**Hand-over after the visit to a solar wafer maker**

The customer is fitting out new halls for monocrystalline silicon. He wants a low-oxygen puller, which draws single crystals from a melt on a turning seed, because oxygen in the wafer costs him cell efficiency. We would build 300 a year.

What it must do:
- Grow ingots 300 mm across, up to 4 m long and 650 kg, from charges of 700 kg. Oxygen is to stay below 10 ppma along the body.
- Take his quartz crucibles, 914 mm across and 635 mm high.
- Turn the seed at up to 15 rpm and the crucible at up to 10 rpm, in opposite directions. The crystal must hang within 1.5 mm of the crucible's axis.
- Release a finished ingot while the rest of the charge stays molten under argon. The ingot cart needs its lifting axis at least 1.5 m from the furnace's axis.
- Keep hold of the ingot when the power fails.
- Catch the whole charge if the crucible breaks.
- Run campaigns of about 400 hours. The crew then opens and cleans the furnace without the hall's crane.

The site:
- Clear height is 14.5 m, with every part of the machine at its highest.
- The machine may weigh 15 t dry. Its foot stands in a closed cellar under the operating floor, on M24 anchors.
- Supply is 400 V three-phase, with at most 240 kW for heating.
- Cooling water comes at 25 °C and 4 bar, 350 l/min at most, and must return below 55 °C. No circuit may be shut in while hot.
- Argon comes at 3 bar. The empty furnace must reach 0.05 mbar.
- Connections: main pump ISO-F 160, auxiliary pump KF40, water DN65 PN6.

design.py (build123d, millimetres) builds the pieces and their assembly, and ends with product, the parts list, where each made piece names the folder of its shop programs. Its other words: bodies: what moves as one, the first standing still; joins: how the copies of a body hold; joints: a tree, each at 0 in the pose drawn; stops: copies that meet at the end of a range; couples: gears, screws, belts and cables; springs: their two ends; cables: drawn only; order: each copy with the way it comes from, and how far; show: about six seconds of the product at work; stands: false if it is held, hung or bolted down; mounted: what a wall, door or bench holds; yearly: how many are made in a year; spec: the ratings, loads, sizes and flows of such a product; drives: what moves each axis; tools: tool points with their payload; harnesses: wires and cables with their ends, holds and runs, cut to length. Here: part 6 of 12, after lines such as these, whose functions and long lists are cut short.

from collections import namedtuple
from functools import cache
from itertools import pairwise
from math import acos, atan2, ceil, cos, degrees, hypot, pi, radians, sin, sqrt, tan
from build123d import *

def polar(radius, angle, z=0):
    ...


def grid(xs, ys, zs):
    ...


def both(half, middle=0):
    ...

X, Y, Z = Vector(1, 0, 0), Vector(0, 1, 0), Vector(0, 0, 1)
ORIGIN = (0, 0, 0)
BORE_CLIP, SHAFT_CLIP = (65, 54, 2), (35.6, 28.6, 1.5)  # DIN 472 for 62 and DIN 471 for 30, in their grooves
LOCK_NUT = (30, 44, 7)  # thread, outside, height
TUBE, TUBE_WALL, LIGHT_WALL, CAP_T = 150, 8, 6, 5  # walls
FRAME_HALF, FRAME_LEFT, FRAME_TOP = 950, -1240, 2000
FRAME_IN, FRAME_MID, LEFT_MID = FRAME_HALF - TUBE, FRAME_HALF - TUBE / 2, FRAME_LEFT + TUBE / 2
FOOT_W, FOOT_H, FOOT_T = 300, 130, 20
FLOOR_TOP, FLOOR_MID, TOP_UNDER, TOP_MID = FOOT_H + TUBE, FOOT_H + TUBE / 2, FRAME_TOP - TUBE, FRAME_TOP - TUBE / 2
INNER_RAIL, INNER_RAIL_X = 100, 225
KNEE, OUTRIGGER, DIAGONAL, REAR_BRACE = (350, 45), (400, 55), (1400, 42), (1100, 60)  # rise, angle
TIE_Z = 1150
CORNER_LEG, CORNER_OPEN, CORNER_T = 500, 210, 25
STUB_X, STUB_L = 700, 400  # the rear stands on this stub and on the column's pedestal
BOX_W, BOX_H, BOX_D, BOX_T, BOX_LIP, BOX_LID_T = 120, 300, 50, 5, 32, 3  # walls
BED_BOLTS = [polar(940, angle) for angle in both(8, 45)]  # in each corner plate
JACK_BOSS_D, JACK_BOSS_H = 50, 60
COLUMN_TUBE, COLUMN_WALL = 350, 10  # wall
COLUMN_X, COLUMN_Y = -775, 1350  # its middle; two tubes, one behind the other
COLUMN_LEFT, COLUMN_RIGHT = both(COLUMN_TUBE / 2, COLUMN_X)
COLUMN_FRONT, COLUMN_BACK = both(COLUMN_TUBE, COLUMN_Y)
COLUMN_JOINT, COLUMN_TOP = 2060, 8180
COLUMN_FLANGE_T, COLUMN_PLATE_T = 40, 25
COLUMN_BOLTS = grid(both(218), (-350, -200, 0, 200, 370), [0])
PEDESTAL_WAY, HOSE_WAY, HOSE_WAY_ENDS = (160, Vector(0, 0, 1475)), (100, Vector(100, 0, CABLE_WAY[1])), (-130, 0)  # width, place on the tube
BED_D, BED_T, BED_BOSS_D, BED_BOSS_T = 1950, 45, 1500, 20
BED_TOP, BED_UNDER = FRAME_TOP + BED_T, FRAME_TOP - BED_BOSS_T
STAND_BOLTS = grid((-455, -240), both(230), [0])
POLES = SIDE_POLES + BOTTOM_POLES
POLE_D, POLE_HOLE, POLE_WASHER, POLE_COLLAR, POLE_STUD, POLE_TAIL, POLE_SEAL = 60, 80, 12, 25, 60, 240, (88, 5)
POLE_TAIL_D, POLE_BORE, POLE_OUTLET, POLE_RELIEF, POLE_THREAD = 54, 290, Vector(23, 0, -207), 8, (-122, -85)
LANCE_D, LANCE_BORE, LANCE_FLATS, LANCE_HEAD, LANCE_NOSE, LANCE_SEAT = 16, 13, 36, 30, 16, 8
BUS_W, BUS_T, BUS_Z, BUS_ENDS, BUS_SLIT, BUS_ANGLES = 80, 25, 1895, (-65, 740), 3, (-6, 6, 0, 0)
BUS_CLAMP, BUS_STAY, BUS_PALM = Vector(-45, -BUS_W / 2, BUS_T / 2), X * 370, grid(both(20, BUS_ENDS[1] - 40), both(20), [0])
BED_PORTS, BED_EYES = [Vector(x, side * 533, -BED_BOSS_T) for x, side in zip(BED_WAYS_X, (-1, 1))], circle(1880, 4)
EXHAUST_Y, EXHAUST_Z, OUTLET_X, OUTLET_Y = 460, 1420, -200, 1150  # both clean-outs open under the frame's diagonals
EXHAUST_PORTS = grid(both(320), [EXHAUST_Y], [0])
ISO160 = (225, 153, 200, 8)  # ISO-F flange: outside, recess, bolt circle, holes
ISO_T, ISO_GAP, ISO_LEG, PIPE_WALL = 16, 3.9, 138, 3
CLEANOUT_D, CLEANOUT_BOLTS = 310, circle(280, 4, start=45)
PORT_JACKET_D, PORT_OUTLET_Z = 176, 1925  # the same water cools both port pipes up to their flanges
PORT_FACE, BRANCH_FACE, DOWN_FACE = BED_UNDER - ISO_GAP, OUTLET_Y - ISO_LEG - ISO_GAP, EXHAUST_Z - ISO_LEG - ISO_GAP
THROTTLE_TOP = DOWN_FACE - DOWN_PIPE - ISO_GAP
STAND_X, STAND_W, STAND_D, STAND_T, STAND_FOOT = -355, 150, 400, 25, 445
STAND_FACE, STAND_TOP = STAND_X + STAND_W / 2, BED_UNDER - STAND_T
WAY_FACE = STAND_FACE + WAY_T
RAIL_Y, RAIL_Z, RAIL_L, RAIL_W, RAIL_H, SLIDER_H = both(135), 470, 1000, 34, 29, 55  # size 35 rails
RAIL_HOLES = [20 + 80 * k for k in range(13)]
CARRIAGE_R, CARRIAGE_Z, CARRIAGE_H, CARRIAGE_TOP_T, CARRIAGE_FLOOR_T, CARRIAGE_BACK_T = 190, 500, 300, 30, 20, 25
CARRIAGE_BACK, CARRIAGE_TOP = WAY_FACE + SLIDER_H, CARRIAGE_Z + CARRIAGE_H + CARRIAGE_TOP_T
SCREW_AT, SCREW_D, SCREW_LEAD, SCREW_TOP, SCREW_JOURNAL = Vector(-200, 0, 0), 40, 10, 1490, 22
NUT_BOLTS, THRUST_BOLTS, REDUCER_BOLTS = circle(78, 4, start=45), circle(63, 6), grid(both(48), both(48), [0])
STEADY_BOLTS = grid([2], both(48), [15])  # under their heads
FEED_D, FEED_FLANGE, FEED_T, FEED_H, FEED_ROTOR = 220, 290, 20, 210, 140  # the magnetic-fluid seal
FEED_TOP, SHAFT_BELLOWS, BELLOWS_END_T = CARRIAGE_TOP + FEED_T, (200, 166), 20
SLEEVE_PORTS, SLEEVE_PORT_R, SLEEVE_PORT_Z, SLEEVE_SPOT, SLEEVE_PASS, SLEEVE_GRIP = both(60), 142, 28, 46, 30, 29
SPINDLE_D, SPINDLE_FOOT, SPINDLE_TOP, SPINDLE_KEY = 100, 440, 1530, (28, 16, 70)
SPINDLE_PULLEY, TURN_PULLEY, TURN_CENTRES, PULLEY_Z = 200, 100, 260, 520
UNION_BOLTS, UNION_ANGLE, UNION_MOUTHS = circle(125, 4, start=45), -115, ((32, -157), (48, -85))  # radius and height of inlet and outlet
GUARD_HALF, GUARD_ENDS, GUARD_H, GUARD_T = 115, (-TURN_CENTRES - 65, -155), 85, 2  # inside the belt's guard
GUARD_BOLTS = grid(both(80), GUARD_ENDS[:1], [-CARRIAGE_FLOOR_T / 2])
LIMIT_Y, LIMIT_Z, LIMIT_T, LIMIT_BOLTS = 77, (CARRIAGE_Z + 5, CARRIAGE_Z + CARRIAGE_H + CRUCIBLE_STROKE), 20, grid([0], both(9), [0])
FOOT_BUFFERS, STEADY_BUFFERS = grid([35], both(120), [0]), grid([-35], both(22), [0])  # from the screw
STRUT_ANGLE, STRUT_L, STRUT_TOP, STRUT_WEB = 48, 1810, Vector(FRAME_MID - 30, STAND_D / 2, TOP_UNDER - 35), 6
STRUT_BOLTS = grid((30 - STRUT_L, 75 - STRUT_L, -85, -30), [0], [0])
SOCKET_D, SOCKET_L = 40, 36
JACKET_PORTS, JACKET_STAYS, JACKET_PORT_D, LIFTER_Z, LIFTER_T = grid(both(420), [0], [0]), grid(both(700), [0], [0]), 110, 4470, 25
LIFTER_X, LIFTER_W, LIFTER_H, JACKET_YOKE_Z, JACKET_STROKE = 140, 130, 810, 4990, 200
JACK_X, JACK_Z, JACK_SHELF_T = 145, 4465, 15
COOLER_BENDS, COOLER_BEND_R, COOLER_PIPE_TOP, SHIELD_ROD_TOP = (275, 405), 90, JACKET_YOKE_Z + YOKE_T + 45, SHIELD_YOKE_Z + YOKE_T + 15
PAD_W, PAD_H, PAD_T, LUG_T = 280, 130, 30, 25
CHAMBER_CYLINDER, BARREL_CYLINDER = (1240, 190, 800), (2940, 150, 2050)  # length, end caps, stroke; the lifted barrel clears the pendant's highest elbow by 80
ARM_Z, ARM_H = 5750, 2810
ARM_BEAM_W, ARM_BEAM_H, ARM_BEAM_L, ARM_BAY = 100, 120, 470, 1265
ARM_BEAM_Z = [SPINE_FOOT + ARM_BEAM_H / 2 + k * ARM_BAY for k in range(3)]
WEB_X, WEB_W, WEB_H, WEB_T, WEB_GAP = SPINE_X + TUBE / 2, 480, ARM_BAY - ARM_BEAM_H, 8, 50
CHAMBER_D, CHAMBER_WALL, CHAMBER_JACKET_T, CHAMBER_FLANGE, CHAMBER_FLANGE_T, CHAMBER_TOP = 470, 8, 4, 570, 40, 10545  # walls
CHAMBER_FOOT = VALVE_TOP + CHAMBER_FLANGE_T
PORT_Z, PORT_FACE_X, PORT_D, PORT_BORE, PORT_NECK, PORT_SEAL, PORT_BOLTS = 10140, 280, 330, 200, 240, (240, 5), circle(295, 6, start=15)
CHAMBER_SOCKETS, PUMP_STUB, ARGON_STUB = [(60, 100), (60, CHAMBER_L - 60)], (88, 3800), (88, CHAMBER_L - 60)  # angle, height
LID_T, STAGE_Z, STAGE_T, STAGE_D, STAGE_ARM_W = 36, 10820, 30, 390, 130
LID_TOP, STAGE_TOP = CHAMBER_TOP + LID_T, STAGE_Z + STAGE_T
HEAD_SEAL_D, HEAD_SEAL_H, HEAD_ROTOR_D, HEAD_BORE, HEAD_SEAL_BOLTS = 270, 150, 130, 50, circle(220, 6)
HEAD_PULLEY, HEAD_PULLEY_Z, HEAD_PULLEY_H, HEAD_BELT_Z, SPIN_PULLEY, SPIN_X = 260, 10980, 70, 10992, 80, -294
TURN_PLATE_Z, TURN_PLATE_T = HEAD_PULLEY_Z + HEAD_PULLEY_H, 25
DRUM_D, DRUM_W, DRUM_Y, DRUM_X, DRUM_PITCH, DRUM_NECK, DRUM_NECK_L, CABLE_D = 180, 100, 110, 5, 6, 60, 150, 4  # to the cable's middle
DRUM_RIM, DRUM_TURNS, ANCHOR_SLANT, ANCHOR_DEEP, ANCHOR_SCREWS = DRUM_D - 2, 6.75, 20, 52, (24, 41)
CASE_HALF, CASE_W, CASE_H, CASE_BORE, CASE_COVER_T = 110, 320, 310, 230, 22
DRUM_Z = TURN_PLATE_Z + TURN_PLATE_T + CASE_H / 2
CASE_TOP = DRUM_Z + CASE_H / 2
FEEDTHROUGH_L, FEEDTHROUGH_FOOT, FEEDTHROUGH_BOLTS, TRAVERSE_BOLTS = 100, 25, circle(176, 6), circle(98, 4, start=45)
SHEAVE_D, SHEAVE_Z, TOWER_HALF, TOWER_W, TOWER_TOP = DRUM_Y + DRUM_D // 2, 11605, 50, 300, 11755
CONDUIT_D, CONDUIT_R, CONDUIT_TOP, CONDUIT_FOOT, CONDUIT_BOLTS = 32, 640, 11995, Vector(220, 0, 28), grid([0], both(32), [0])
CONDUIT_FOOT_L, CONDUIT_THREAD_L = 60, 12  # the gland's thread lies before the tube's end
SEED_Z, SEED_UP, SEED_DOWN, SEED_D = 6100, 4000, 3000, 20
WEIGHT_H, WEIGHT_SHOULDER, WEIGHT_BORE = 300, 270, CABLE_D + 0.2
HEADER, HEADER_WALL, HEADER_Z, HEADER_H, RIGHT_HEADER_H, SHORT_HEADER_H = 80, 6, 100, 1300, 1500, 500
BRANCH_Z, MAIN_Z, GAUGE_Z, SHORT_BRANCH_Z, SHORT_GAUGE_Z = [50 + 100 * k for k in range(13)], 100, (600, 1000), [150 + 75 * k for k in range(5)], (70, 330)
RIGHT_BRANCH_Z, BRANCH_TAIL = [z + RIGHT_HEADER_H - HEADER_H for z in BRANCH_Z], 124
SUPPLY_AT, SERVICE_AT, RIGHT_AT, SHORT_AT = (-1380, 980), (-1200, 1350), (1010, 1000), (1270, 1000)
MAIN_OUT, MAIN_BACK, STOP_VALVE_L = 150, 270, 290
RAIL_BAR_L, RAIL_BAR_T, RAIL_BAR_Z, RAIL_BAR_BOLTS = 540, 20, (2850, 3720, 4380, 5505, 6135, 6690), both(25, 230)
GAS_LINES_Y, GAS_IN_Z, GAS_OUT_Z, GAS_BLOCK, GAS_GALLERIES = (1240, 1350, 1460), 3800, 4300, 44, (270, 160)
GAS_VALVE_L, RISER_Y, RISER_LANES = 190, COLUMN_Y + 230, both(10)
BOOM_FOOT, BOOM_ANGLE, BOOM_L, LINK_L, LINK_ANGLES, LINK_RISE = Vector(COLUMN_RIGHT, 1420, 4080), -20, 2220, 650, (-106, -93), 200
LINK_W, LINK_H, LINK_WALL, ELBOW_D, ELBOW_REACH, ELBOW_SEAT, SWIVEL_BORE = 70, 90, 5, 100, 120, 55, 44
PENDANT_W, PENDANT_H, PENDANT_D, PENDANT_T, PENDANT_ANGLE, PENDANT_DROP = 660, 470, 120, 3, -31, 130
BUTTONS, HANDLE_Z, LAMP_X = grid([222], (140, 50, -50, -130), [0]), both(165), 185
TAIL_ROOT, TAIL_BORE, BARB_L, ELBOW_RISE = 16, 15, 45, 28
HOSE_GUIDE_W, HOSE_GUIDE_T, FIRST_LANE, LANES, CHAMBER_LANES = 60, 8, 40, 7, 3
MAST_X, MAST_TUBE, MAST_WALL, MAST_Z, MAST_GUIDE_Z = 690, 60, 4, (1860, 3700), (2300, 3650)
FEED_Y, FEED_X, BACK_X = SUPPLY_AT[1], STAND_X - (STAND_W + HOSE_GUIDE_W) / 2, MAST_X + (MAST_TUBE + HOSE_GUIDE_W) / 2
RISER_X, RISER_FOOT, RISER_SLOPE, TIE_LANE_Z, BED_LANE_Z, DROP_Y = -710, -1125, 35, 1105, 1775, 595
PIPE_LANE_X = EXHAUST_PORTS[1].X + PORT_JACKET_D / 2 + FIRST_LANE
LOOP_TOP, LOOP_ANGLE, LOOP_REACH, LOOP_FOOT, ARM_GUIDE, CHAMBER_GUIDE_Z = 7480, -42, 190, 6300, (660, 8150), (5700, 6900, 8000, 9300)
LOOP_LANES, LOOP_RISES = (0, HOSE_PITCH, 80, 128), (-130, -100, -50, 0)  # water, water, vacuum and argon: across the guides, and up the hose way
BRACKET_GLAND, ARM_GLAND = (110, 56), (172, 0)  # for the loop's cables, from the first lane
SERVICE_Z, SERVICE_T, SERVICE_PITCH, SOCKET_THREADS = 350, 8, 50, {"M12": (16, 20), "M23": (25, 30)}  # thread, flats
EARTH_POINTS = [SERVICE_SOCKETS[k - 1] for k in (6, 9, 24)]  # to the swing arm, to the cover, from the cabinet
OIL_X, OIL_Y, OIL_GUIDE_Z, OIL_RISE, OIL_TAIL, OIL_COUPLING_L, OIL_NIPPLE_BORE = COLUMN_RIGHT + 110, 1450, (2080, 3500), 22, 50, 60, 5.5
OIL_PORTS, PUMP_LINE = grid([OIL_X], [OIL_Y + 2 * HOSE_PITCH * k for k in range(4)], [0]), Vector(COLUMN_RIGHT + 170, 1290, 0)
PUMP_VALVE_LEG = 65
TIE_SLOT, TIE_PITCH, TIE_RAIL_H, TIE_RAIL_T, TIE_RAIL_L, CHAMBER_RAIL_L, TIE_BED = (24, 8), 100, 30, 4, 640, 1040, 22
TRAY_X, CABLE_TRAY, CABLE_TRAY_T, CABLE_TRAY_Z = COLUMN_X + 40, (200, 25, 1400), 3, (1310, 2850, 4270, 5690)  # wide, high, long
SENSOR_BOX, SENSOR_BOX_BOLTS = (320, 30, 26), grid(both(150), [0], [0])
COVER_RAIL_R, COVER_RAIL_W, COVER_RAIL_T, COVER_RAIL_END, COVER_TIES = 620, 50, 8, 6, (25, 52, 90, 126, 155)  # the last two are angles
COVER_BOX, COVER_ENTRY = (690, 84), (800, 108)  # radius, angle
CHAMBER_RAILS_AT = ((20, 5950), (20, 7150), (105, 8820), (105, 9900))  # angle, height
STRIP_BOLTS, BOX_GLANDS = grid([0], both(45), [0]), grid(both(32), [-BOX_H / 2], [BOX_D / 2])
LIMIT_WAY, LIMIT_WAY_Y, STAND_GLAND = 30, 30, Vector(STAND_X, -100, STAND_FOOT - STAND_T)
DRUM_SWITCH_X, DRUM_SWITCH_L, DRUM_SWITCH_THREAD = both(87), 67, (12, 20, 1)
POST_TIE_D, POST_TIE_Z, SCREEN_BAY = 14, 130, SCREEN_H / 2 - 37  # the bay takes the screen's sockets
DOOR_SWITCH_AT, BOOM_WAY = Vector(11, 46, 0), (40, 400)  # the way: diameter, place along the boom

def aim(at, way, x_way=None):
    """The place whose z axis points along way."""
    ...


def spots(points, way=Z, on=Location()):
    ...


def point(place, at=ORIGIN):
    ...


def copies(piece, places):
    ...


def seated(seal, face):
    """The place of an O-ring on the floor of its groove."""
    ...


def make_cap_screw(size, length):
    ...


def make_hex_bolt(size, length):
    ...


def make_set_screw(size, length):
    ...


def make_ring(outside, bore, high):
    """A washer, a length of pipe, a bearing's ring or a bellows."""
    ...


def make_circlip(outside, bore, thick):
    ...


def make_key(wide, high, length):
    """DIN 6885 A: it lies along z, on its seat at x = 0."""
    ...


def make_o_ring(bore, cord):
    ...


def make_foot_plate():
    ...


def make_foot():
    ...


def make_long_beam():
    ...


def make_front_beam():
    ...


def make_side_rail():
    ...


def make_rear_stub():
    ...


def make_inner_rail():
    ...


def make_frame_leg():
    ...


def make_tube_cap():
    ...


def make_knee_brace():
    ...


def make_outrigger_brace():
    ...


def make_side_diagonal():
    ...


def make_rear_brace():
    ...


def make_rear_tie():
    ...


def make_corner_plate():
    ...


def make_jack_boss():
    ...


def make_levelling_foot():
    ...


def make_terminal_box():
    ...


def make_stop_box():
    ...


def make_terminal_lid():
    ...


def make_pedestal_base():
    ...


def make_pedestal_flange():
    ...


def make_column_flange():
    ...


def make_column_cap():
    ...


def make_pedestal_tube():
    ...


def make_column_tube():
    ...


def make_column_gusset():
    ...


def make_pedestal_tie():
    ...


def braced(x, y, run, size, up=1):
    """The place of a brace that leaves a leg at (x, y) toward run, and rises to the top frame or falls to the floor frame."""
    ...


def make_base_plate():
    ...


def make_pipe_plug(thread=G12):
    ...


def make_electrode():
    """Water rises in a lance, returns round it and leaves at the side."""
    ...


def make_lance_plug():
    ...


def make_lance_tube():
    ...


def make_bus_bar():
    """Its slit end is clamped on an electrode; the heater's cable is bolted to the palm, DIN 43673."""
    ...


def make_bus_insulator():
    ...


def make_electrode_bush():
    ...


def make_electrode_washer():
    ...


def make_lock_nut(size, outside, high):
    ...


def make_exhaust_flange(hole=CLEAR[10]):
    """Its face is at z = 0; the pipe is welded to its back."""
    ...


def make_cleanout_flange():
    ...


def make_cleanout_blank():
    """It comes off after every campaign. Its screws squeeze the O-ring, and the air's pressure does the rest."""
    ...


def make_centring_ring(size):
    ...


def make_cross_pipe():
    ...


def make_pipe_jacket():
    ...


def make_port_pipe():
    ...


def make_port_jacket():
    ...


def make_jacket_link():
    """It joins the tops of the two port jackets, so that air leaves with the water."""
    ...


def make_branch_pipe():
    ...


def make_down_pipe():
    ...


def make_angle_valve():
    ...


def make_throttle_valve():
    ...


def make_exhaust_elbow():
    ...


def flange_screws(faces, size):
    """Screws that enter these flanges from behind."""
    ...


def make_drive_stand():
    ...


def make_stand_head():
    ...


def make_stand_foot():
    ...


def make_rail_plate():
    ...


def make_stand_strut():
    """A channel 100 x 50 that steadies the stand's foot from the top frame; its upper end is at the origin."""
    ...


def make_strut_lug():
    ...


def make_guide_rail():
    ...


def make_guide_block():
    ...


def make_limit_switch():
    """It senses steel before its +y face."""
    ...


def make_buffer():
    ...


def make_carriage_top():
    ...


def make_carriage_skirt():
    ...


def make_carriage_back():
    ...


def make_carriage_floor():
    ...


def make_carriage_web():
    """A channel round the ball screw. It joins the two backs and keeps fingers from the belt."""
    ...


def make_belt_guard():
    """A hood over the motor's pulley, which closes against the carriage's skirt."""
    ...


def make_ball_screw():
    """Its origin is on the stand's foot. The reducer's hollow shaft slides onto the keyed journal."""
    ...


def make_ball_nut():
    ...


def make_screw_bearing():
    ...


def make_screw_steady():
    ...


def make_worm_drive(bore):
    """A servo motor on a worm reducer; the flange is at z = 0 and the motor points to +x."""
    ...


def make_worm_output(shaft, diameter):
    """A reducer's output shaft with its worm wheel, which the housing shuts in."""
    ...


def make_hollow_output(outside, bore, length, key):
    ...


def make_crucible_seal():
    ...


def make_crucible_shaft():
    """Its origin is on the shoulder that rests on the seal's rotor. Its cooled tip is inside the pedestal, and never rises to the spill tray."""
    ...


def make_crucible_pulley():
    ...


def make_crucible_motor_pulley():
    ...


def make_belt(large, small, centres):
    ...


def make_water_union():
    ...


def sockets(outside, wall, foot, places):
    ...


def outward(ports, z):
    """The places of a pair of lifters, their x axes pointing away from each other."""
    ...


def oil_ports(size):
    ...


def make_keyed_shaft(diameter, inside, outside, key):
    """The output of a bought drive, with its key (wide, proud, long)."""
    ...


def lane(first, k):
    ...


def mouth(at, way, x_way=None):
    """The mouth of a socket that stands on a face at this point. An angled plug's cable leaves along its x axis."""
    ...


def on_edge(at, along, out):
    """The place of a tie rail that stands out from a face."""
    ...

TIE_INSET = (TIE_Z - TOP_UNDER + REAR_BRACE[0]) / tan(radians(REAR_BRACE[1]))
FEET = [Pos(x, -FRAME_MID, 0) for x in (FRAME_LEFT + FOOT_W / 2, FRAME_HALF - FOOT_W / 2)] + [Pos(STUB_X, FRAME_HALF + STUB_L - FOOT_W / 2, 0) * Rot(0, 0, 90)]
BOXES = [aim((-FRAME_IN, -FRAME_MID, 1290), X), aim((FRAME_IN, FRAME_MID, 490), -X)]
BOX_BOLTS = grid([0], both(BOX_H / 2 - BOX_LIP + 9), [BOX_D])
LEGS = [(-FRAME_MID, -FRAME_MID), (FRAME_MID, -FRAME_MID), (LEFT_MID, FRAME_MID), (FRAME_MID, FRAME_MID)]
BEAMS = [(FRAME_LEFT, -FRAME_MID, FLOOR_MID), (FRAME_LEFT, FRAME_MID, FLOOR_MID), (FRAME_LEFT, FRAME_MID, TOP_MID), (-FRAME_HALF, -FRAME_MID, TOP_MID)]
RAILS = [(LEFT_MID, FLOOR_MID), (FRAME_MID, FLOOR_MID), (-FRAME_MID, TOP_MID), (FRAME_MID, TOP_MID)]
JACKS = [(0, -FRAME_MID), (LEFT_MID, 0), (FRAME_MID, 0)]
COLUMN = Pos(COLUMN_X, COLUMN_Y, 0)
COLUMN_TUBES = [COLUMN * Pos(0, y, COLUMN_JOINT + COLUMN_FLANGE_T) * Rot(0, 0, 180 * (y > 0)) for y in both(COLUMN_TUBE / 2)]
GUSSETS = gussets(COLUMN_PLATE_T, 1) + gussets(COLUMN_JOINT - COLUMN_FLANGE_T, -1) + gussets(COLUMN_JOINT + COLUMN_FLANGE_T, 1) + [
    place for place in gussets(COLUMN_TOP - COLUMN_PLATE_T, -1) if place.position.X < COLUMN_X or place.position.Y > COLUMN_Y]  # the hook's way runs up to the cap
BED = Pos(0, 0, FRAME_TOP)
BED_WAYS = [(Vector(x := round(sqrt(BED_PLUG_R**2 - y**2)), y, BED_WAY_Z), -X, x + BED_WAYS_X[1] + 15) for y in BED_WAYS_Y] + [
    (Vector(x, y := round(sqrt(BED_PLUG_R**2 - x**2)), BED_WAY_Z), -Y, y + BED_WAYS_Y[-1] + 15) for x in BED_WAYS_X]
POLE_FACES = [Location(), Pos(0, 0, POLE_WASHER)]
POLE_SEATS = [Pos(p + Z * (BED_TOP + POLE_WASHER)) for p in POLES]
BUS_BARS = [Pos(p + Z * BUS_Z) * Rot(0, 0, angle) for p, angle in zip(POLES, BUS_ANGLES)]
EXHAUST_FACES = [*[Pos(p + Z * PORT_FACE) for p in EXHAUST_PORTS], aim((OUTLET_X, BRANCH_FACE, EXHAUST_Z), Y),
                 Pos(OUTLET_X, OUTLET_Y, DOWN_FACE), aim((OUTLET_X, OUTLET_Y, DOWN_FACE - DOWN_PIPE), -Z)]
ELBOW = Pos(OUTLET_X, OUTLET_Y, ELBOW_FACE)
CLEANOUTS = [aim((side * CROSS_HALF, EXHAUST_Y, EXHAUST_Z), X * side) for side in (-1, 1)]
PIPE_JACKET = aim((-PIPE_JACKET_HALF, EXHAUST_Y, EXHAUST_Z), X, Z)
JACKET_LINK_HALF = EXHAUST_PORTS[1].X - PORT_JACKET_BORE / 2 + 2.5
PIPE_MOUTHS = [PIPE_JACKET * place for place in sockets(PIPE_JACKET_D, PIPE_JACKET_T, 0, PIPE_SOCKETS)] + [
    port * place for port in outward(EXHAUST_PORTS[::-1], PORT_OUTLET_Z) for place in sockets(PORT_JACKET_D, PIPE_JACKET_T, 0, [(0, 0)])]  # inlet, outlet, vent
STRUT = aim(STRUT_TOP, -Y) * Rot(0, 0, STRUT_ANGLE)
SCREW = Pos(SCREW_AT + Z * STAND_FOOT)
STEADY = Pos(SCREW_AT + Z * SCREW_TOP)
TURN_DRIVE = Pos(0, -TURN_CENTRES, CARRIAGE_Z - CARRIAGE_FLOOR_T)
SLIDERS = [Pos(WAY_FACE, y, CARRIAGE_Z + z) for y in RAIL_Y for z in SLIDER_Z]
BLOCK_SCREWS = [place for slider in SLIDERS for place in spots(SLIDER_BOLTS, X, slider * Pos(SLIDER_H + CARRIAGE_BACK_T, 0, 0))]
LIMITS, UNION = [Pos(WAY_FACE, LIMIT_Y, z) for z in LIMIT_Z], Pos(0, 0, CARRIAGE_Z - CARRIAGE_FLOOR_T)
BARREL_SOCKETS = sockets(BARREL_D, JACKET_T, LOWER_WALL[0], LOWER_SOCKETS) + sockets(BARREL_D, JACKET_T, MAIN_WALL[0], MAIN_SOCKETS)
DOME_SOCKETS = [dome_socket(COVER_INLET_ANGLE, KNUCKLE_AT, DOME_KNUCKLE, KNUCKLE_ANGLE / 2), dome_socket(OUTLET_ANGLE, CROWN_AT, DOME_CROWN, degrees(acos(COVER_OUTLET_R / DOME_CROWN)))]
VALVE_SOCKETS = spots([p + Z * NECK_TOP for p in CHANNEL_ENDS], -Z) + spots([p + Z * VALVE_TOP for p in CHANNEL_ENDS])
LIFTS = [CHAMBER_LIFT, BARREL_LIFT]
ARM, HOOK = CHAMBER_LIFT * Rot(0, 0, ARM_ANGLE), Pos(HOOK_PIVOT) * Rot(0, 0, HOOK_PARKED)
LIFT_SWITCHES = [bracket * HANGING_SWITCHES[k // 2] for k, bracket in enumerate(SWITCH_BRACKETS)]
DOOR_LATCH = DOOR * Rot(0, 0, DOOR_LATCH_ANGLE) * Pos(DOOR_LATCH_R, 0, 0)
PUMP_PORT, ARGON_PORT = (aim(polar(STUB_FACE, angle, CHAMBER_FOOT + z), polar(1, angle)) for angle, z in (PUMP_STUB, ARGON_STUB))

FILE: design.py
# ---- Pull head: places ----
HEAD_BELLOWS_ENDS = [Pos(0, 0, LID_TOP), aim(Z * (STAGE_Z - HEAD_SEAL_H), -Z)]
SPIN_DRIVE, TURN_PLATE = Pos(SPIN_X, 0, STAGE_TOP), Pos(0, 0, TURN_PLATE_Z)
WINCH, SHEAVE, TOWER = aim((0, DRUM_Y, DRUM_Z), X), aim((0, SHEAVE_D / 2, SHEAVE_Z), X), Pos(0, SHEAVE_D / 2, CASE_TOP)
DRUM = WINCH * Pos(0, 0, DRUM_X)
WINDING = [Rot(0, 0, -45 * k) * Pos(DRUM_D / 2, 0, -DRUM_X - DRUM_PITCH * k / 8) for k in range(round(8 * DRUM_TURNS), -1, -1)]
ANCHOR = WINDING[0] * Rot(0, ANCHOR_SLANT - 90, 0)
ANCHOR_TIPS = [point(ANCHOR, Z * deep) - Z * (CABLE_D / 2 + 4 * tan(radians(ANCHOR_SLANT))) for deep in ANCHOR_SCREWS]
DRIVE_SIDE, TAIL_SIDE = (aim((side * CASE_HALF, DRUM_Y, DRUM_Z), X * side) for side in (1, -1))
TOWER_SIDE, WINCH_SEAL = aim((-TOWER_HALF, SHEAVE_D / 2, SHEAVE_Z), -X), DRIVE_SIDE * Pos(0, 0, CASE_COVER_T)
REDUCER = Pos(CASE_HALF + CASE_COVER_T + FEEDTHROUGH_L, DRUM_Y, DRUM_Z)
CABLE_LEAVES, CABLE_END = Z * (TURN_PLATE_Z + TURN_PLATE_T + 15), Z * (SEED_Z + WEIGHT_SHOULDER - 6)
WINCH_WORM, WINCH_KEYS_AT = Vector(70, 0, 90), (0, CASE_HALF + CASE_COVER_T + FEEDTHROUGH_L + 60)

# ---- Water, argon and pendant: places ----
HEADERS = [Pos(*at, HEADER_Z) for at in (SUPPLY_AT, SERVICE_AT, RIGHT_AT)]
SHORT_HEADER = Pos(*SHORT_AT, HEADER_Z) * Rot(0, 0, 180)
FEEDS, BACKS = spots(grid([HEADER / 2], [0], BRANCH_Z), X, HEADERS[0]), spots(grid([0], [-HEADER / 2], RIGHT_BRANCH_Z), -Y, HEADERS[2])
SERVICES = [place for on in (HEADERS[1], SHORT_HEADER) for place in spots(grid([0], [-HEADER / 2], SHORT_BRANCH_Z), -Y, on)]
RETURNS = BACKS + SERVICES[5:]
WATER_SENSORS = spots(grid([-HEADER / 2], [0], GAUGE_Z), -X, HEADERS[0]) + spots(grid([-HEADER / 2], [0], SHORT_GAUGE_Z), -X, SHORT_HEADER)
MAIN_PIPES = [place * aim(way * HEADER / 2 + Z * MAIN_Z, way) for place, way in ((HEADERS[1], Y), (HEADERS[2], Y), (HEADERS[2], X))]
MAIN_ENDS = [HEADERS[0] * aim((-HEADER / 2 - MAIN_OUT, MAIN_BACK, MAIN_Z), Y), *[pipe * Pos(0, 0, SHORT_AT[0] - RIGHT_AT[0] - HEADER) for pipe in MAIN_PIPES[:2]]]
BARS = [aim((COLUMN_LEFT, COLUMN_Y, z), -X) for z in RAIL_BAR_Z]
ON_BARS = [BARS[k] * Pos(RISER_Y - COLUMN_Y, 0, RAIL_BAR_T) for k in (0, 3, 4, 5)]
GAS_BLOCK_BOLTS = grid([COLUMN_LEFT - RAIL_BAR_T], both(55, COLUMN_Y), (GAS_IN_Z, GAS_OUT_Z))
GAS_FOOT, GAS_HEAD = GAS_IN_Z + GAS_BLOCK / 2 - 8, GAS_OUT_Z - GAS_BLOCK / 2 + 8
BOOM = Pos(BOOM_FOOT) * Rot(0, 0, BOOM_ANGLE)
BOOM_PAD = aim(BOOM_FOOT + Y * (PAD_T + LUG_T) * tan(radians(BOOM_ANGLE)), X)
SWIVELS = [point(BOOM, X * BOOM_L)]
SWIVELS += [SWIVELS[0] + polar(LINK_L, LINK_ANGLES[0], LINK_RISE)]
SWIVELS += [SWIVELS[1] + polar(LINK_L, LINK_ANGLES[1], LINK_RISE)]
LINKS = [Pos(at + Z * LINK_RISE) * Rot(0, 0, angle) for at, angle in zip(SWIVELS, LINK_ANGLES)]
LINK_ENDS = [Pos(at) * Rot(0, 0, angle + 180) for at, angle in zip(SWIVELS, (BOOM_ANGLE, *LINK_ANGLES))]
COUPLING = Pos(SWIVELS[2] - Z * PENDANT_DROP) * Rot(0, 0, PENDANT_ANGLE)
PENDANT = COUPLING * aim(-Z * PENDANT_H / 2, -Y)
PENDANT_FACE, PENDANT_WAY, PENDANT_SIDE = PENDANT * Pos(0, 0, PENDANT_D / 2 - 8), polar(1, PENDANT_ANGLE - 90), polar(1, PENDANT_ANGLE)
HANDLES = [PENDANT * aim(way * PENDANT_W / 2, way, Z) for way in (-X, X)]
LAMP = PENDANT * aim((LAMP_X, PENDANT_H / 2, 0), Y)

# ---- Cooling hoses: places ----
ELBOW_TAIL = aim(Z * ELBOW_RISE, X)
POLE_TAILS = [seat * aim(POLE_OUTLET, X) for seat in POLE_SEATS]
POLE_ELBOWS = [seat * aim(-Z * (POLE_TAIL + LANCE_HEAD), -Z, way) for seat, way in zip(POLE_SEATS, (-X, Y, -X, -X))]
BED_ELBOW, BED_TAIL = BED * aim(BED_PORTS[0], -Z, Y), BED * aim(BED_PORTS[1], -Z)
UNION_TAILS = [UNION * aim(polar(radius, UNION_ANGLE, z), polar(1, UNION_ANGLE)) for radius, z in UNION_MOUTHS]
SHELL_TAILS = [place * Pos(0, 0, SOCKET_L) for place in BARREL_SOCKETS[:2] + BARREL_SOCKETS[3:] + DOME_SOCKETS[:1]]
COVER_ELBOW = DOME_SOCKETS[1] * aim(Z * SOCKET_L, Z, -Y)
VALVE_ELBOWS = [aim(point(place, Z * SOCKET_L), Plane(place).z_dir, polar(1, angle)) for place, angle in zip(VALVE_SOCKETS, (54, 40, 50, 40))]
JACKET_ELBOWS = [aim(p + Z * COOLER_PIPE_TOP, Z, Y) for p in JACKET_PORTS]
CHAMBER_MOUTHS = sockets(CHAMBER_D, CHAMBER_JACKET_T, CHAMBER_FOOT, CHAMBER_SOCKETS)
CHAMBER_ELBOWS = [place * aim(Z * SOCKET_L, Z, way) for place, way in zip(CHAMBER_MOUTHS, (Y, -Y))]
PIPE_TAILS = [place * Pos(0, 0, SOCKET_L) for place in PIPE_MOUTHS[:2]]
SLEEVE_ELBOWS = [aim(polar(SLEEVE_PORT_R, angle, BED_UNDER - SLEEVE_PORT_Z), polar(1, angle), -Z) for angle in SLEEVE_PORTS]
SLEEVE_TAILS = [elbow * ELBOW_TAIL for elbow in SLEEVE_ELBOWS]
HOSE_GUIDES = [*[aim((x, FEED_Y, TIE_LANE_Z - FIRST_LANE), X, Z) for x in (-450, 250)],
               *[aim((MAST_X - MAST_TUBE / 2, FEED_Y, z), Z, -X) for z in MAST_GUIDE_Z], *[aim((BACK_X, FEED_Y - FIRST_LANE, z), Z, Y) for z in MAST_GUIDE_Z],
               aim((FEED_X, 140, lane(BED_LANE_Z, -2) - FIRST_LANE), Y, Z), aim((PIPE_LANE_X - FIRST_LANE, EXHAUST_Y, BED_LANE_Z), Y)]
LOOP_MOUTH = Vector(COLUMN_X, COLUMN_FRONT, COLUMN_JOINT + COLUMN_FLANGE_T) + HOSE_WAY[1]
LOOP_GUIDE = ARM * aim((ARM_GUIDE[0], WEB_GAP / 2 + WEB_T, ARM_GUIDE[1] - ARM_Z), Z, Y)
LOOP_LINE, ARM_EARTH = Pos(LOOP_MOUTH.X, LOOP_MOUTH.Y, LOOP_TOP) * Rot(0, 0, LOOP_ANGLE), Vector(40, 60, HOSE_GUIDE_T / 2)
LOOP_ENDS = [LOOP_LINE * Pos(LOOP_REACH, 0, 0), LOOP_GUIDE * Pos(FIRST_LANE, 0, 0)]
LOOP_LEGS = [[point(end, X * x) for end in LOOP_ENDS] for x in LOOP_LANES]
CHAMBER_GUIDES = [Rot(0, 0, CHAMBER_SOCKETS[0][0]) * Pos(CHAMBER_D / 2, 0, z) for z in CHAMBER_GUIDE_Z]

# ---- Wiring, oil and vacuum lines: places ----
# Sockets and nipples, each on its own unit
WORM_SOCKET, SWING_SOCKET, SPIN_SOCKET, WINCH_SOCKET = mouth((160, 42, -68), Y), mouth((185, 0, -115), -Z), mouth((0, 0, -165), -Z), mouth((-52, 0, 55), -X, Y)
LIFTER_SOCKETS, JACK_SOCKET = [mouth((LIFTER_X + LIFTER_W / 2, 0, z), X) for z in (70, 120)], mouth((JACK_X + 75, 0, 81), Z, Y)
GATE_SOCKETS = [mouth((-55, y, 200), -X, -Z) for y in (-130, -100, -70, -40)]  # pilot valves, switches of lift and swing, air
CAMERA_SOCKET, LOAD_SOCKET, RETURN_SOCKET = mouth((0, -22, 20), -Y), mouth(Z * 30, Z, Y), mouth((32, 0, 100), X)
EXHAUST_SOCKETS, THROTTLE_SOCKET = [mouth((-95, y, 210), -X, -Z) for y in both(15)], mouth((-175, 50, -5), Y, -X)
OUTLET_SOCKETS = [mouth((-170, -115, 38), -Y), mouth((45, 60, 20), X), mouth((45, -60, 20), X)]  # to the pull chamber, to the cover, pressure switches
AIR_SOCKETS = [mouth((40, -50, 20), X), *[mouth((x, 30, 20), Y) for x in (25, 0, -25)]]  # bus, exhaust valve, gate, inlet
PILOT_PORTS, PILOT_INLET = [mouth((x, -75, 20), -Y) for x in (-20, 2, 24)], mouth((-92, 0, GAS_VALVE_L / 2 - 31), -Z)
FLOW_SOCKET = mouth((-50, 0, (GAS_HEAD - GAS_FOOT - GAS_VALVE_L) / 2 + 63), Z)
SCREEN_SOCKETS, PUMP_SOCKET = [mouth((x, SCREEN_BAY, -40), Y) for x in (-160, -90)], mouth((0, 130, -PUMP_VALVE_LEG), Y)
SWITCH_SOCKET, WATER_SOCKET, PYRO_SOCKET, PANEL_MOUTH = aim((LIMIT_T / 2, -29, 0), -Y), Pos(0, 0, 118), Pos(0, 0, 26), mouth(Z * 6, Z)
BOX_PORTS, BOX_TRUNK = [mouth((30 * k - 125, 0, SENSOR_BOX[2]), Z) for k in range(8)], mouth((122, 0, SENSOR_BOX[2]), Z)

SERVICE = Pos(0, 0, SERVICE_Z)
PUMP_OUTLET, PUMP_VALVE = SERVICE * aim(PUMP_LINE - Z * 35, -Z), PUMP_PORT * aim(Z * ISO_GAP, -Z, -X)
OIL_ELBOWS = [lift * aim(port, X, -Z) for lift, size in zip(LIFTS, (CHAMBER_CYLINDER, BARREL_CYLINDER)) for port in oil_ports(size)]
OIL_GUIDES = [aim((x + HOSE_GUIDE_W / 2, y - FIRST_LANE, z), Z, Y) for x, y, z in ((OIL_X - HOSE_GUIDE_W / 2, OIL_Y, OIL_GUIDE_Z[0]), (COLUMN_RIGHT, COLUMN_FRONT + 70, OIL_GUIDE_Z[1]))]
CABLE_TRAYS = [aim((TRAY_X, COLUMN_BACK + CABLE_TRAY[1], z), Y, Z) for z in CABLE_TRAY_Z]
TIE_RAILS = {  # use: the copy that carries it, and its place
    "Low rail": ("Pedestal tube-2", on_edge((COLUMN_RIGHT, COLUMN_Y, 600), -Y, X)),
    "High rail": ("Pedestal tube-2", on_edge((COLUMN_RIGHT, COLUMN_Y, 1340), -Y, X)),
    "Pedestal rail": ("Pedestal tube-1", on_edge((COLUMN_RIGHT, COLUMN_FRONT + 60, 1000), Z, X)),
    "Left beam rail": ("Long beam-2", on_edge((-240, FRAME_HALF - 35, FLOOR_TOP), -X, Z)),
    "Right beam rail": ("Long beam-2", on_edge((410, FRAME_HALF - 35, FLOOR_TOP), -X, Z)),
    "Rear floor rail": ("Inner rail-1", on_edge((INNER_RAIL / 2 - INNER_RAIL_X, 340, FLOOR_TOP - 45), -Y, X)),
    "Front floor rail": ("Inner rail-1", on_edge((INNER_RAIL / 2 - INNER_RAIL_X, -340, FLOOR_TOP - 45), -Y, X)),
    "Front beam rail": ("Long beam-1", on_edge((-470, -FRAME_IN - 30, FLOOR_TOP), -X, Z)),
    "Front leg rail": ("Frame leg-1", on_edge((-FRAME_IN, -FRAME_MID - 10, 700), Z, X)),
    "Rear leg rail": ("Frame leg-4", on_edge((FRAME_MID, FRAME_HALF, 620), -Z, Y)),
    "Header rail": ("Supply header", on_edge((SUPPLY_AT[0], SUPPLY_AT[1] + HEADER / 2, 1000), Z, Y)),
    "Strut rail": ("Stand strut", STRUT * on_edge((-1230, -50, -25), X, -Y)),
    "Boom rail": ("Pendant boom", BOOM * on_edge((480, 0, LINK_H / 2), -X, Z)),
    "Pendant rail": ("Column tube-2", on_edge((COLUMN_RIGHT, COLUMN_Y + 20, 3750), -Y, X)),
    "Swing rail": ("Column tube-2", on_edge((COLUMN_RIGHT, COLUMN_Y, 5050), -Y, X)),
    "Hub rail": ("Column tube-2", on_edge((COLUMN_RIGHT, COLUMN_BACK - 80, 6450), -Z, X)),
    "Top rail": ("Column tube-2", on_edge((COLUMN_RIGHT, COLUMN_Y + 50, 7700), -Z, X)),
    "Left rail": ("Column tube-2", on_edge((COLUMN_LEFT, COLUMN_Y, 7150), Y, -X)),
    "Air rail": ("Column tube-2", on_edge((COLUMN_LEFT, COLUMN_BACK - 35, 3400), Z, -X)),
    "Gas rail": ("Column tube-2", on_edge((COLUMN_LEFT, COLUMN_BACK - 35, 4050), Z, -X)),
    "Shaft rail": ("Column tube-1", on_edge((COLUMN_LEFT + 35, COLUMN_FRONT, 7540), -Z, -Y)),
    "Box rail": ("Column tube-2", on_edge((COLUMN_X - 30, COLUMN_BACK, 6800), -Z, Y)),
    "Rear rail": ("Column tube-2", on_edge((COLUMN_RIGHT - 60, COLUMN_BACK, 7500), -Z, Y)),
}
CHAMBER_RAILS = [on_edge(polar(CHAMBER_D / 2, angle, z), -Z, polar(1, angle)) for angle, z in CHAMBER_RAILS_AT]
RAIL_SEAT, COVER_RAIL = Pos(0, TIE_BED, TIE_RAIL_T / 2), Pos(0, 0, LIFTER_Z)
COVER_SEATS = [*[Pos(polar(COVER_RAIL_R, angle)) * Rot(0, 0, angle + 90) for angle in COVER_TIES], Pos(polar(*COVER_ENTRY)) * Rot(0, 0, COVER_ENTRY[1])]
COVER_BOX_SEAT, COVER_EARTH = Pos(polar(*COVER_BOX)) * Rot(0, 0, COVER_BOX[1] + 90), polar(COVER_RAIL_R - 10, COVER_ENTRY[1])
SENSOR_BOXES = [TIE_RAILS["Pedestal rail"][1] * RAIL_SEAT * Rot(0, 0, 180), TIE_RAILS["Box rail"][1] * RAIL_SEAT, COVER_RAIL * COVER_BOX_SEAT, CHAMBER_RAILS[3] * RAIL_SEAT]
TOWER_MOUNTS = [aim((TOWER_HALF, y, z), X, way) for y, z, way in ((-SHEAVE_D / 2, 300, Z), (20, 330, Y), (SHEAVE_D / 2, 160, Z))]
LIFTER_MOUNT, STAGE_MOUNT, COLUMN_MOUNT = aim((290, 0, LIFTER_T), Z, Y), aim((0, 160, STAGE_T), Z, polar(1, 130)), aim((135, -COLUMN_TUBE / 2, 5480), -Y)
SADDLE, PENDANT_ANCHOR = ARM * Pos(WEB_X + 30, 0, ARM_BEAM_Z[2] + ARM_BEAM_H / 2 + 25), PENDANT * aim((100, PENDANT_H / 2 - PENDANT_T, -25), -Y)
TIE_MOUNTS = [*[base * LIFTER_MOUNT for base in outward(JACKET_PORTS, LIFTER_Z)], Pos(0, 0, STAGE_Z) * STAGE_MOUNT, *[TOWER * mount for mount in TOWER_MOUNTS], PENDANT_ANCHOR * Pos(0, 0, 20),
              COLUMN_TUBES[0] * COLUMN_MOUNT]
GLANDS = [*[box * aim(p, -Y) for box in BOXES for p in BOX_GLANDS], aim(STAND_GLAND, -Z)]
LOOP_GLANDS = [end * Pos(*at, HOSE_GUIDE_T / 2) for end, at in zip(LOOP_ENDS, (BRACKET_GLAND, ARM_GLAND))]
CONDUIT_GLAND = aim(CONDUIT_FOOT + (-CONDUIT_FOOT_L / 2, 0, STAGE_TOP), -X)
STRIPS = [box * Pos(0, 0, BOX_T) for box in BOXES]
EARTH_SCREWS = [*spots(EARTH_POINTS, Z, SERVICE), COVER_RAIL * Pos(COVER_EARTH), LOOP_GUIDE * Pos(ARM_EARTH)]
DOOR_SWITCH = DOOR_LATCH * aim(DOOR_SWITCH_AT, X, Z)
DRUM_SWITCH_HOLES = grid(DRUM_SWITCH_X, [CASE_W / 2], [0])
DRUM_SWITCHES = [aim(p + (0, DRUM_Y, DRUM_Z), Y, Z) for p in DRUM_SWITCH_HOLES]


if __name__ == "__main__":
    assembly = Compound(children=[
        *copies(make_foot_plate(), FEET),  # Foot plate
        *copies(make_foot(), [place * Pos(0, 0, FOOT_T) for place in FEET]),  # Foot
        *copies(make_long_beam(), [aim((x + CAP_T, y, z), X) for x, y, z in BEAMS[:3]]),  # Long beam
        aim(X * CAP_T + BEAMS[3], X) * make_front_beam(),  # Front beam-1
        *copies(make_tube_cap(), spots(BEAMS, X) + [aim((FRAME_HALF, y, z), -X) for _, y, z in BEAMS] + [aim((STUB_X, FRAME_HALF + STUB_L, FLOOR_MID), Y)]),  # Tube cap
        *copies(make_side_rail(), [aim((x, -FRAME_IN, z), Y) for x, z in RAILS]),  # Side rail
        aim((STUB_X, FRAME_HALF, FLOOR_MID), Y) * make_rear_stub(),  # Rear stub-1
        *copies(make_inner_rail(), [aim((x, -FRAME_IN, FLOOR_TOP - TUBE_WALL - INNER_RAIL / 2), Y) for x in both(INNER_RAIL_X)]),  # Inner rail
        *copies(make_frame_leg(), [Pos(x, y, FLOOR_TOP) for x, y in LEGS]),  # Frame leg
        *copies(make_knee_brace(), [braced(side * FRAME_IN, -FRAME_MID, -X * side, KNEE, up) for side, up in ((-1, 1), (1, 1), (1, -1))]),  # Knee brace
        braced(-FRAME_HALF, -FRAME_MID, -X, OUTRIGGER, -1) * make_outrigger_brace(),  # Outrigger brace-1
        *copies(make_side_diagonal(), [braced(x, -FRAME_IN, Y, DIAGONAL) for x in both(FRAME_MID)]),  # Side diagonal
        *copies(make_rear_brace(), [braced(FRAME_LEFT + TUBE, FRAME_MID, X, REAR_BRACE), braced(FRAME_IN, FRAME_MID, -X, REAR_BRACE)]),  # Rear brace
        aim((FRAME_LEFT + TUBE + TIE_INSET, FRAME_MID, TIE_Z), -Y) * make_rear_tie(),  # Rear tie-1
        *copies(make_corner_plate(), [Rot(0, 0, 90 * k) * Pos(FRAME_IN, FRAME_IN, FRAME_TOP - CORNER_T) for k in range(4)]),  # Corner plate
        *copies(make_jack_boss(), [Pos(x, y, FOOT_H - JACK_BOSS_H) for x, y in JACKS]),  # Jack boss
        *copies(make_levelling_foot(), [Pos(x, y, 0) for x, y in JACKS]),  # Levelling foot
        BOXES[0] * make_stop_box(),  # Stop box-1
        BOXES[1] * make_terminal_box(),  # Terminal box-1
        *copies(make_terminal_lid(), [box * Pos(0, 0, BOX_D) for box in BOXES]),  # Terminal lid
        *copies(make_cap_screw(6, 12), [box * Pos(p + Z * BOX_LID_T) for box in BOXES for p in BOX_BOLTS]),  # Cap screw M6x12
        COLUMN * make_pedestal_base(),  # Pedestal base-1
        *copies(make_pedestal_tube(), [COLUMN * Pos(0, y, COLUMN_PLATE_T) for y in both(COLUMN_TUBE / 2)]),  # Pedestal tube
        COLUMN * Pos(0, 0, COLUMN_JOINT - COLUMN_FLANGE_T) * make_pedestal_flange(),  # Pedestal flange-1
        *copies(make_pedestal_tie(), [aim((COLUMN_X, FRAME_HALF, z), Y) for z in (FLOOR_MID, TOP_MID)]),  # Pedestal tie
        COLUMN * Pos(0, 0, COLUMN_JOINT) * make_column_flange(),  # Column flange-1
        *copies(make_column_tube(), COLUMN_TUBES),  # Column tube
        COLUMN * Pos(0, 0, COLUMN_TOP - COLUMN_PLATE_T) * make_column_cap(),  # Column cap-1
        *copies(make_column_gusset(), GUSSETS),  # Column gusset
        *copies(make_hex_bolt(24, 80), spots(COLUMN_BOLTS, Z, COLUMN * Pos(0, 0, COLUMN_JOINT + COLUMN_FLANGE_T))),  # Hex bolt M24x80

        BED * make_base_plate(),  # Base plate-1
        *copies(make_cap_screw(20, 70), [BED * Rot(0, 0, 90 * k) * Pos(p + Z * BED_T) for k in range(4) for p in BED_BOLTS]),  # Cap screw M20x70
        *copies(make_pipe_plug(), [BED * aim(mouth, -way) for mouth, way, _ in BED_WAYS]),  # Pipe plug
        *copies(make_electrode_bush(), [Pos(p + Z * BED_TOP) for p in POLES]),  # Electrode bush
        *copies(make_o_ring(*POLE_SEAL), [Pos(p + Z * BED_TOP) * seated(POLE_SEAL, face) for face in POLE_FACES for p in POLES]),  # Electrode seal
        *copies(make_electrode(), POLE_SEATS),  # Electrode
        *copies(make_electrode_washer(), [Pos(p + Z * (BED_UNDER - POLE_WASHER)) for p in POLES]),  # Electrode washer
        *copies(make_lock_nut(POLE_D, 80, 11), [aim(p + Z * (BED_UNDER - POLE_WASHER), -Z) for p in POLES]),  # Electrode nut
        *copies(make_lance_plug(), [seat * Pos(0, 0, -POLE_TAIL) for seat in POLE_SEATS]),  # Lance plug
        *copies(make_lance_tube(), [seat * Pos(0, 0, LANCE_SEAT - POLE_TAIL) for seat in POLE_SEATS]),  # Lance tube
        *copies(make_bus_bar(), BUS_BARS),  # Bus bar
        *copies(make_cap_screw(10, 80), [bar * aim(BUS_CLAMP, -Y) for bar in BUS_BARS]),  # Cap screw M10x80
        *copies(make_bus_insulator(), [bar * Pos(BUS_STAY + Z * BUS_T) for bar in BUS_BARS]),  # Bus insulator
        *copies(make_cap_screw(10, 35), [bar * aim(BUS_STAY, -Z) for bar in BUS_BARS]),  # Cap screw M10x35
        Pos(0, EXHAUST_Y, EXHAUST_Z) * make_cross_pipe(),  # Cross pipe-1

        PIPE_JACKET * make_pipe_jacket(),  # Pipe jacket-1
        *copies(make_port_pipe(), [Pos(p + Z * EXHAUST_Z) for p in EXHAUST_PORTS]),  # Port pipe
        *copies(make_port_jacket(), [Pos(p + Z * EXHAUST_Z) for p in EXHAUST_PORTS]),  # Port jacket
        aim((-JACKET_LINK_HALF, EXHAUST_Y, PORT_OUTLET_Z), X) * make_jacket_link(),  # Jacket link-1
        aim((OUTLET_X, EXHAUST_Y, EXHAUST_Z), Y) * make_branch_pipe(),  # Branch pipe-1
        aim((OUTLET_X, OUTLET_Y, DOWN_FACE - ISO_T), -Z) * make_down_pipe(),  # Down pipe-1
        *copies(make_exhaust_flange(), EXHAUST_FACES),  # Exhaust flange
        *copies(make_cleanout_flange(), CLEANOUTS),  # Cleanout flange
        *copies(make_o_ring(*PORT_SEAL), [seated(PORT_SEAL, face) for face in CLEANOUTS]),  # Seal 240x5
        *copies(make_cleanout_blank(), CLEANOUTS),  # Cleanout blank
        *copies(make_cap_screw(10, 35), [place for face in CLEANOUTS for place in spots(CLEANOUT_BOLTS, Z, face * Pos(0, 0, ISO_T))]),  # Cap screw M10x35
        *copies(make_centring_ring(ISO160), EXHAUST_FACES + [ELBOW]),  # Exhaust ring
        *copies(make_cap_screw(10, 35), flange_screws(EXHAUST_FACES[:4], ISO160)),  # Cap screw M10x35
        *copies(make_cap_screw(10, 80), flange_screws(EXHAUST_FACES[4:], ISO160)),  # Cap screw M10x80
        Pos(OUTLET_X, OUTLET_Y, EXHAUST_Z) * make_angle_valve(),  # Exhaust valve-1
        Pos(OUTLET_X, OUTLET_Y, THROTTLE_TOP) * make_throttle_valve(),  # Throttle valve-1
        ELBOW * make_exhaust_elbow(),  # Exhaust elbow-1

        Pos(STAND_X, 0, STAND_FOOT) * make_drive_stand(),  # Drive stand-1
        Pos(STAND_X, 0, STAND_TOP) * make_stand_head(),  # Stand head-1
        SCREW * Pos(0, 0, -STAND_T) * make_stand_foot(),  # Stand foot-1
        Pos(STAND_FACE, 0, STAND_FOOT) * make_rail_plate(),  # Rail plate-1
        STRUT * make_stand_strut(),  # Stand strut-1
        aim((STRUT_TOP.X, STRUT_TOP.Y, TOP_UNDER), -Y) * make_strut_lug(),  # Strut lug-1
        *copies(make_cap_screw(10, 35), spots([p - Z * STRUT_WEB for p in STRUT_BOLTS], -Z, STRUT)),  # Cap screw M10x35
        *copies(make_cap_screw(16, 50), spots([p + Z * STAND_TOP for p in STAND_BOLTS], -Z)),  # Cap screw M16x50
        *copies(make_guide_rail(), [Pos(WAY_FACE, y, RAIL_Z) for y in RAIL_Y]),  # Guide rail
        *copies(make_cap_screw(8, 35), spots(grid([WAY_FACE + RAIL_H - 9], RAIL_Y, [RAIL_Z + z for z in RAIL_HOLES]), X)),  # Cap screw M8x35
        *copies(make_limit_switch(), LIMITS + LIFT_SWITCHES),  # Proximity switch
        *copies(make_cap_screw(4, 30), [place for limit in LIMITS + LIFT_SWITCHES for place in spots([p + X * LIMIT_T for p in LIMIT_BOLTS], X, limit)]),  # Cap screw M4x30
        *copies(make_buffer(), spots(FOOT_BUFFERS, Z, SCREW) + spots(STEADY_BUFFERS, -Z, STEADY)),  # End buffer
        *copies(make_guide_block(), SLIDERS),  # Guide block
        *copies(make_cap_screw(8, 35), BLOCK_SCREWS),  # Cap screw M8x35
        *copies(make_carriage_back(), [Pos(CARRIAGE_BACK, y, CARRIAGE_Z) for y in RAIL_Y]),  # Carriage back
        Pos(0, 0, CARRIAGE_Z) * make_carriage_skirt(),  # Carriage skirt-1
        Pos(0, 0, CARRIAGE_Z) * make_carriage_web(),  # Carriage web-1
        Pos(0, 0, CARRIAGE_Z + CARRIAGE_H) * make_carriage_top(),  # Carriage top-1
        Pos(0, 0, CARRIAGE_Z - CARRIAGE_FLOOR_T) * make_carriage_floor(),  # Carriage floor-1
        SCREW * make_ball_screw(),  # Ball screw-1
        Pos(SCREW_AT + Z * (CARRIAGE_Z + CARRIAGE_H)) * make_ball_nut(),  # Ball nut-1
        *copies(make_cap_screw(8, 35), spots([SCREW_AT + p + Z * (CARRIAGE_Z + CARRIAGE_H - 15) for p in NUT_BOLTS], -Z)),  # Cap screw M8x35
        SCREW * make_screw_bearing(),  # Screw bearing-1
        SCREW * make_ring(45, 30, 28),  # Screw bearing ring-1
        SCREW * aim(ORIGIN, -Z) * make_lock_nut(*LOCK_NUT),  # Lock nut M30-1
        *copies(make_cap_screw(6, 25), spots([p + Z * 10 for p in THRUST_BOLTS], Z, SCREW)),  # Cap screw M6x25
        STEADY * make_screw_steady(),  # Screw steady-1
        *copies(make_cap_screw(10, 80), spots(STEADY_BOLTS, X, STEADY)),  # Cap screw M10x80
        STEADY * Pos(0, 0, 14) * make_ring(62, 40.3, 16),  # Bearing outer ring-1
        STEADY * Pos(0, 0, 14) * make_ring(40.2, 30, 16),  # Bearing inner ring-1
        STEADY * Pos(0, 0, 30) * make_circlip(*BORE_CLIP),  # Bore circlip-1
        STEADY * Pos(0, 0, 30) * make_circlip(*SHAFT_CLIP),  # Shaft circlip-1
        SCREW * Pos(0, 0, -STAND_T) * Rot(0, 0, -90) * make_worm_drive(45.2),  # Crucible lift motor-1
        SCREW * Pos(0, 0, -STAND_T) * make_worm_output(Pos(0, 0, -0.5) * make_hollow_output(45, SCREW_JOURNAL, 89, (6, 2.8)), 45),  # Crucible lift output-1
        *copies(make_cap_screw(8, 45), spots(REDUCER_BOLTS, Z, SCREW)),  # Cap screw M8x45
        Pos(0, 0, FEED_TOP) * make_crucible_seal(),  # Crucible seal-1
        aim((0, 0, FEED_TOP), -Z) * make_ring(FEED_ROTOR, SPINDLE_D, FEED_H + 20),  # Crucible seal rotor-1
        Pos(0, 0, FEED_TOP) * make_crucible_shaft(),  # Crucible shaft-1
        Pos(SPINDLE_D / 2 - 0.02 - 0.6 * SPINDLE_KEY[1], 0, PULLEY_Z + 50) * make_key(*SPINDLE_KEY),  # Crucible key-1
        Pos(0, 0, PULLEY_Z) * make_crucible_pulley(),  # Crucible pulley-1
        aim((0, 0, PULLEY_Z), -Z) * make_lock_nut(90, 120, 16),  # Crucible shaft nut-1
        TURN_DRIVE * make_worm_drive(25.2),  # Crucible turn motor-1
        TURN_DRIVE * make_worm_output(make_keyed_shaft(25, 89, 96, (8, 3, 50)), 25),  # Crucible turn output-1
        *copies(make_cap_screw(8, 35), spots([p + Z * CARRIAGE_FLOOR_T for p in REDUCER_BOLTS], Z, TURN_DRIVE)),  # Cap screw M8x35
        Pos(0, -TURN_CENTRES, PULLEY_Z) * make_crucible_motor_pulley(),  # Crucible motor pulley-1
        aim((0, -TURN_CENTRES - 24.5, PULLEY_Z + 48), -Y) * make_set_screw(8, 12),  # Set screw M8x12-1
        Pos(0, 0, PULLEY_Z + 6) * Rot(0, 0, -90) * make_belt(SPINDLE_PULLEY, TURN_PULLEY, TURN_CENTRES),  # Crucible belt-1
        Pos(0, 0, CARRIAGE_Z) * make_belt_guard(),  # Belt guard-1
        *copies(make_cap_screw(6, 12), spots([p + (0, -GUARD_T, CARRIAGE_Z) for p in GUARD_BOLTS], -Y)),  # Cap screw M6x12
        UNION * make_water_union(),  # Water union-1
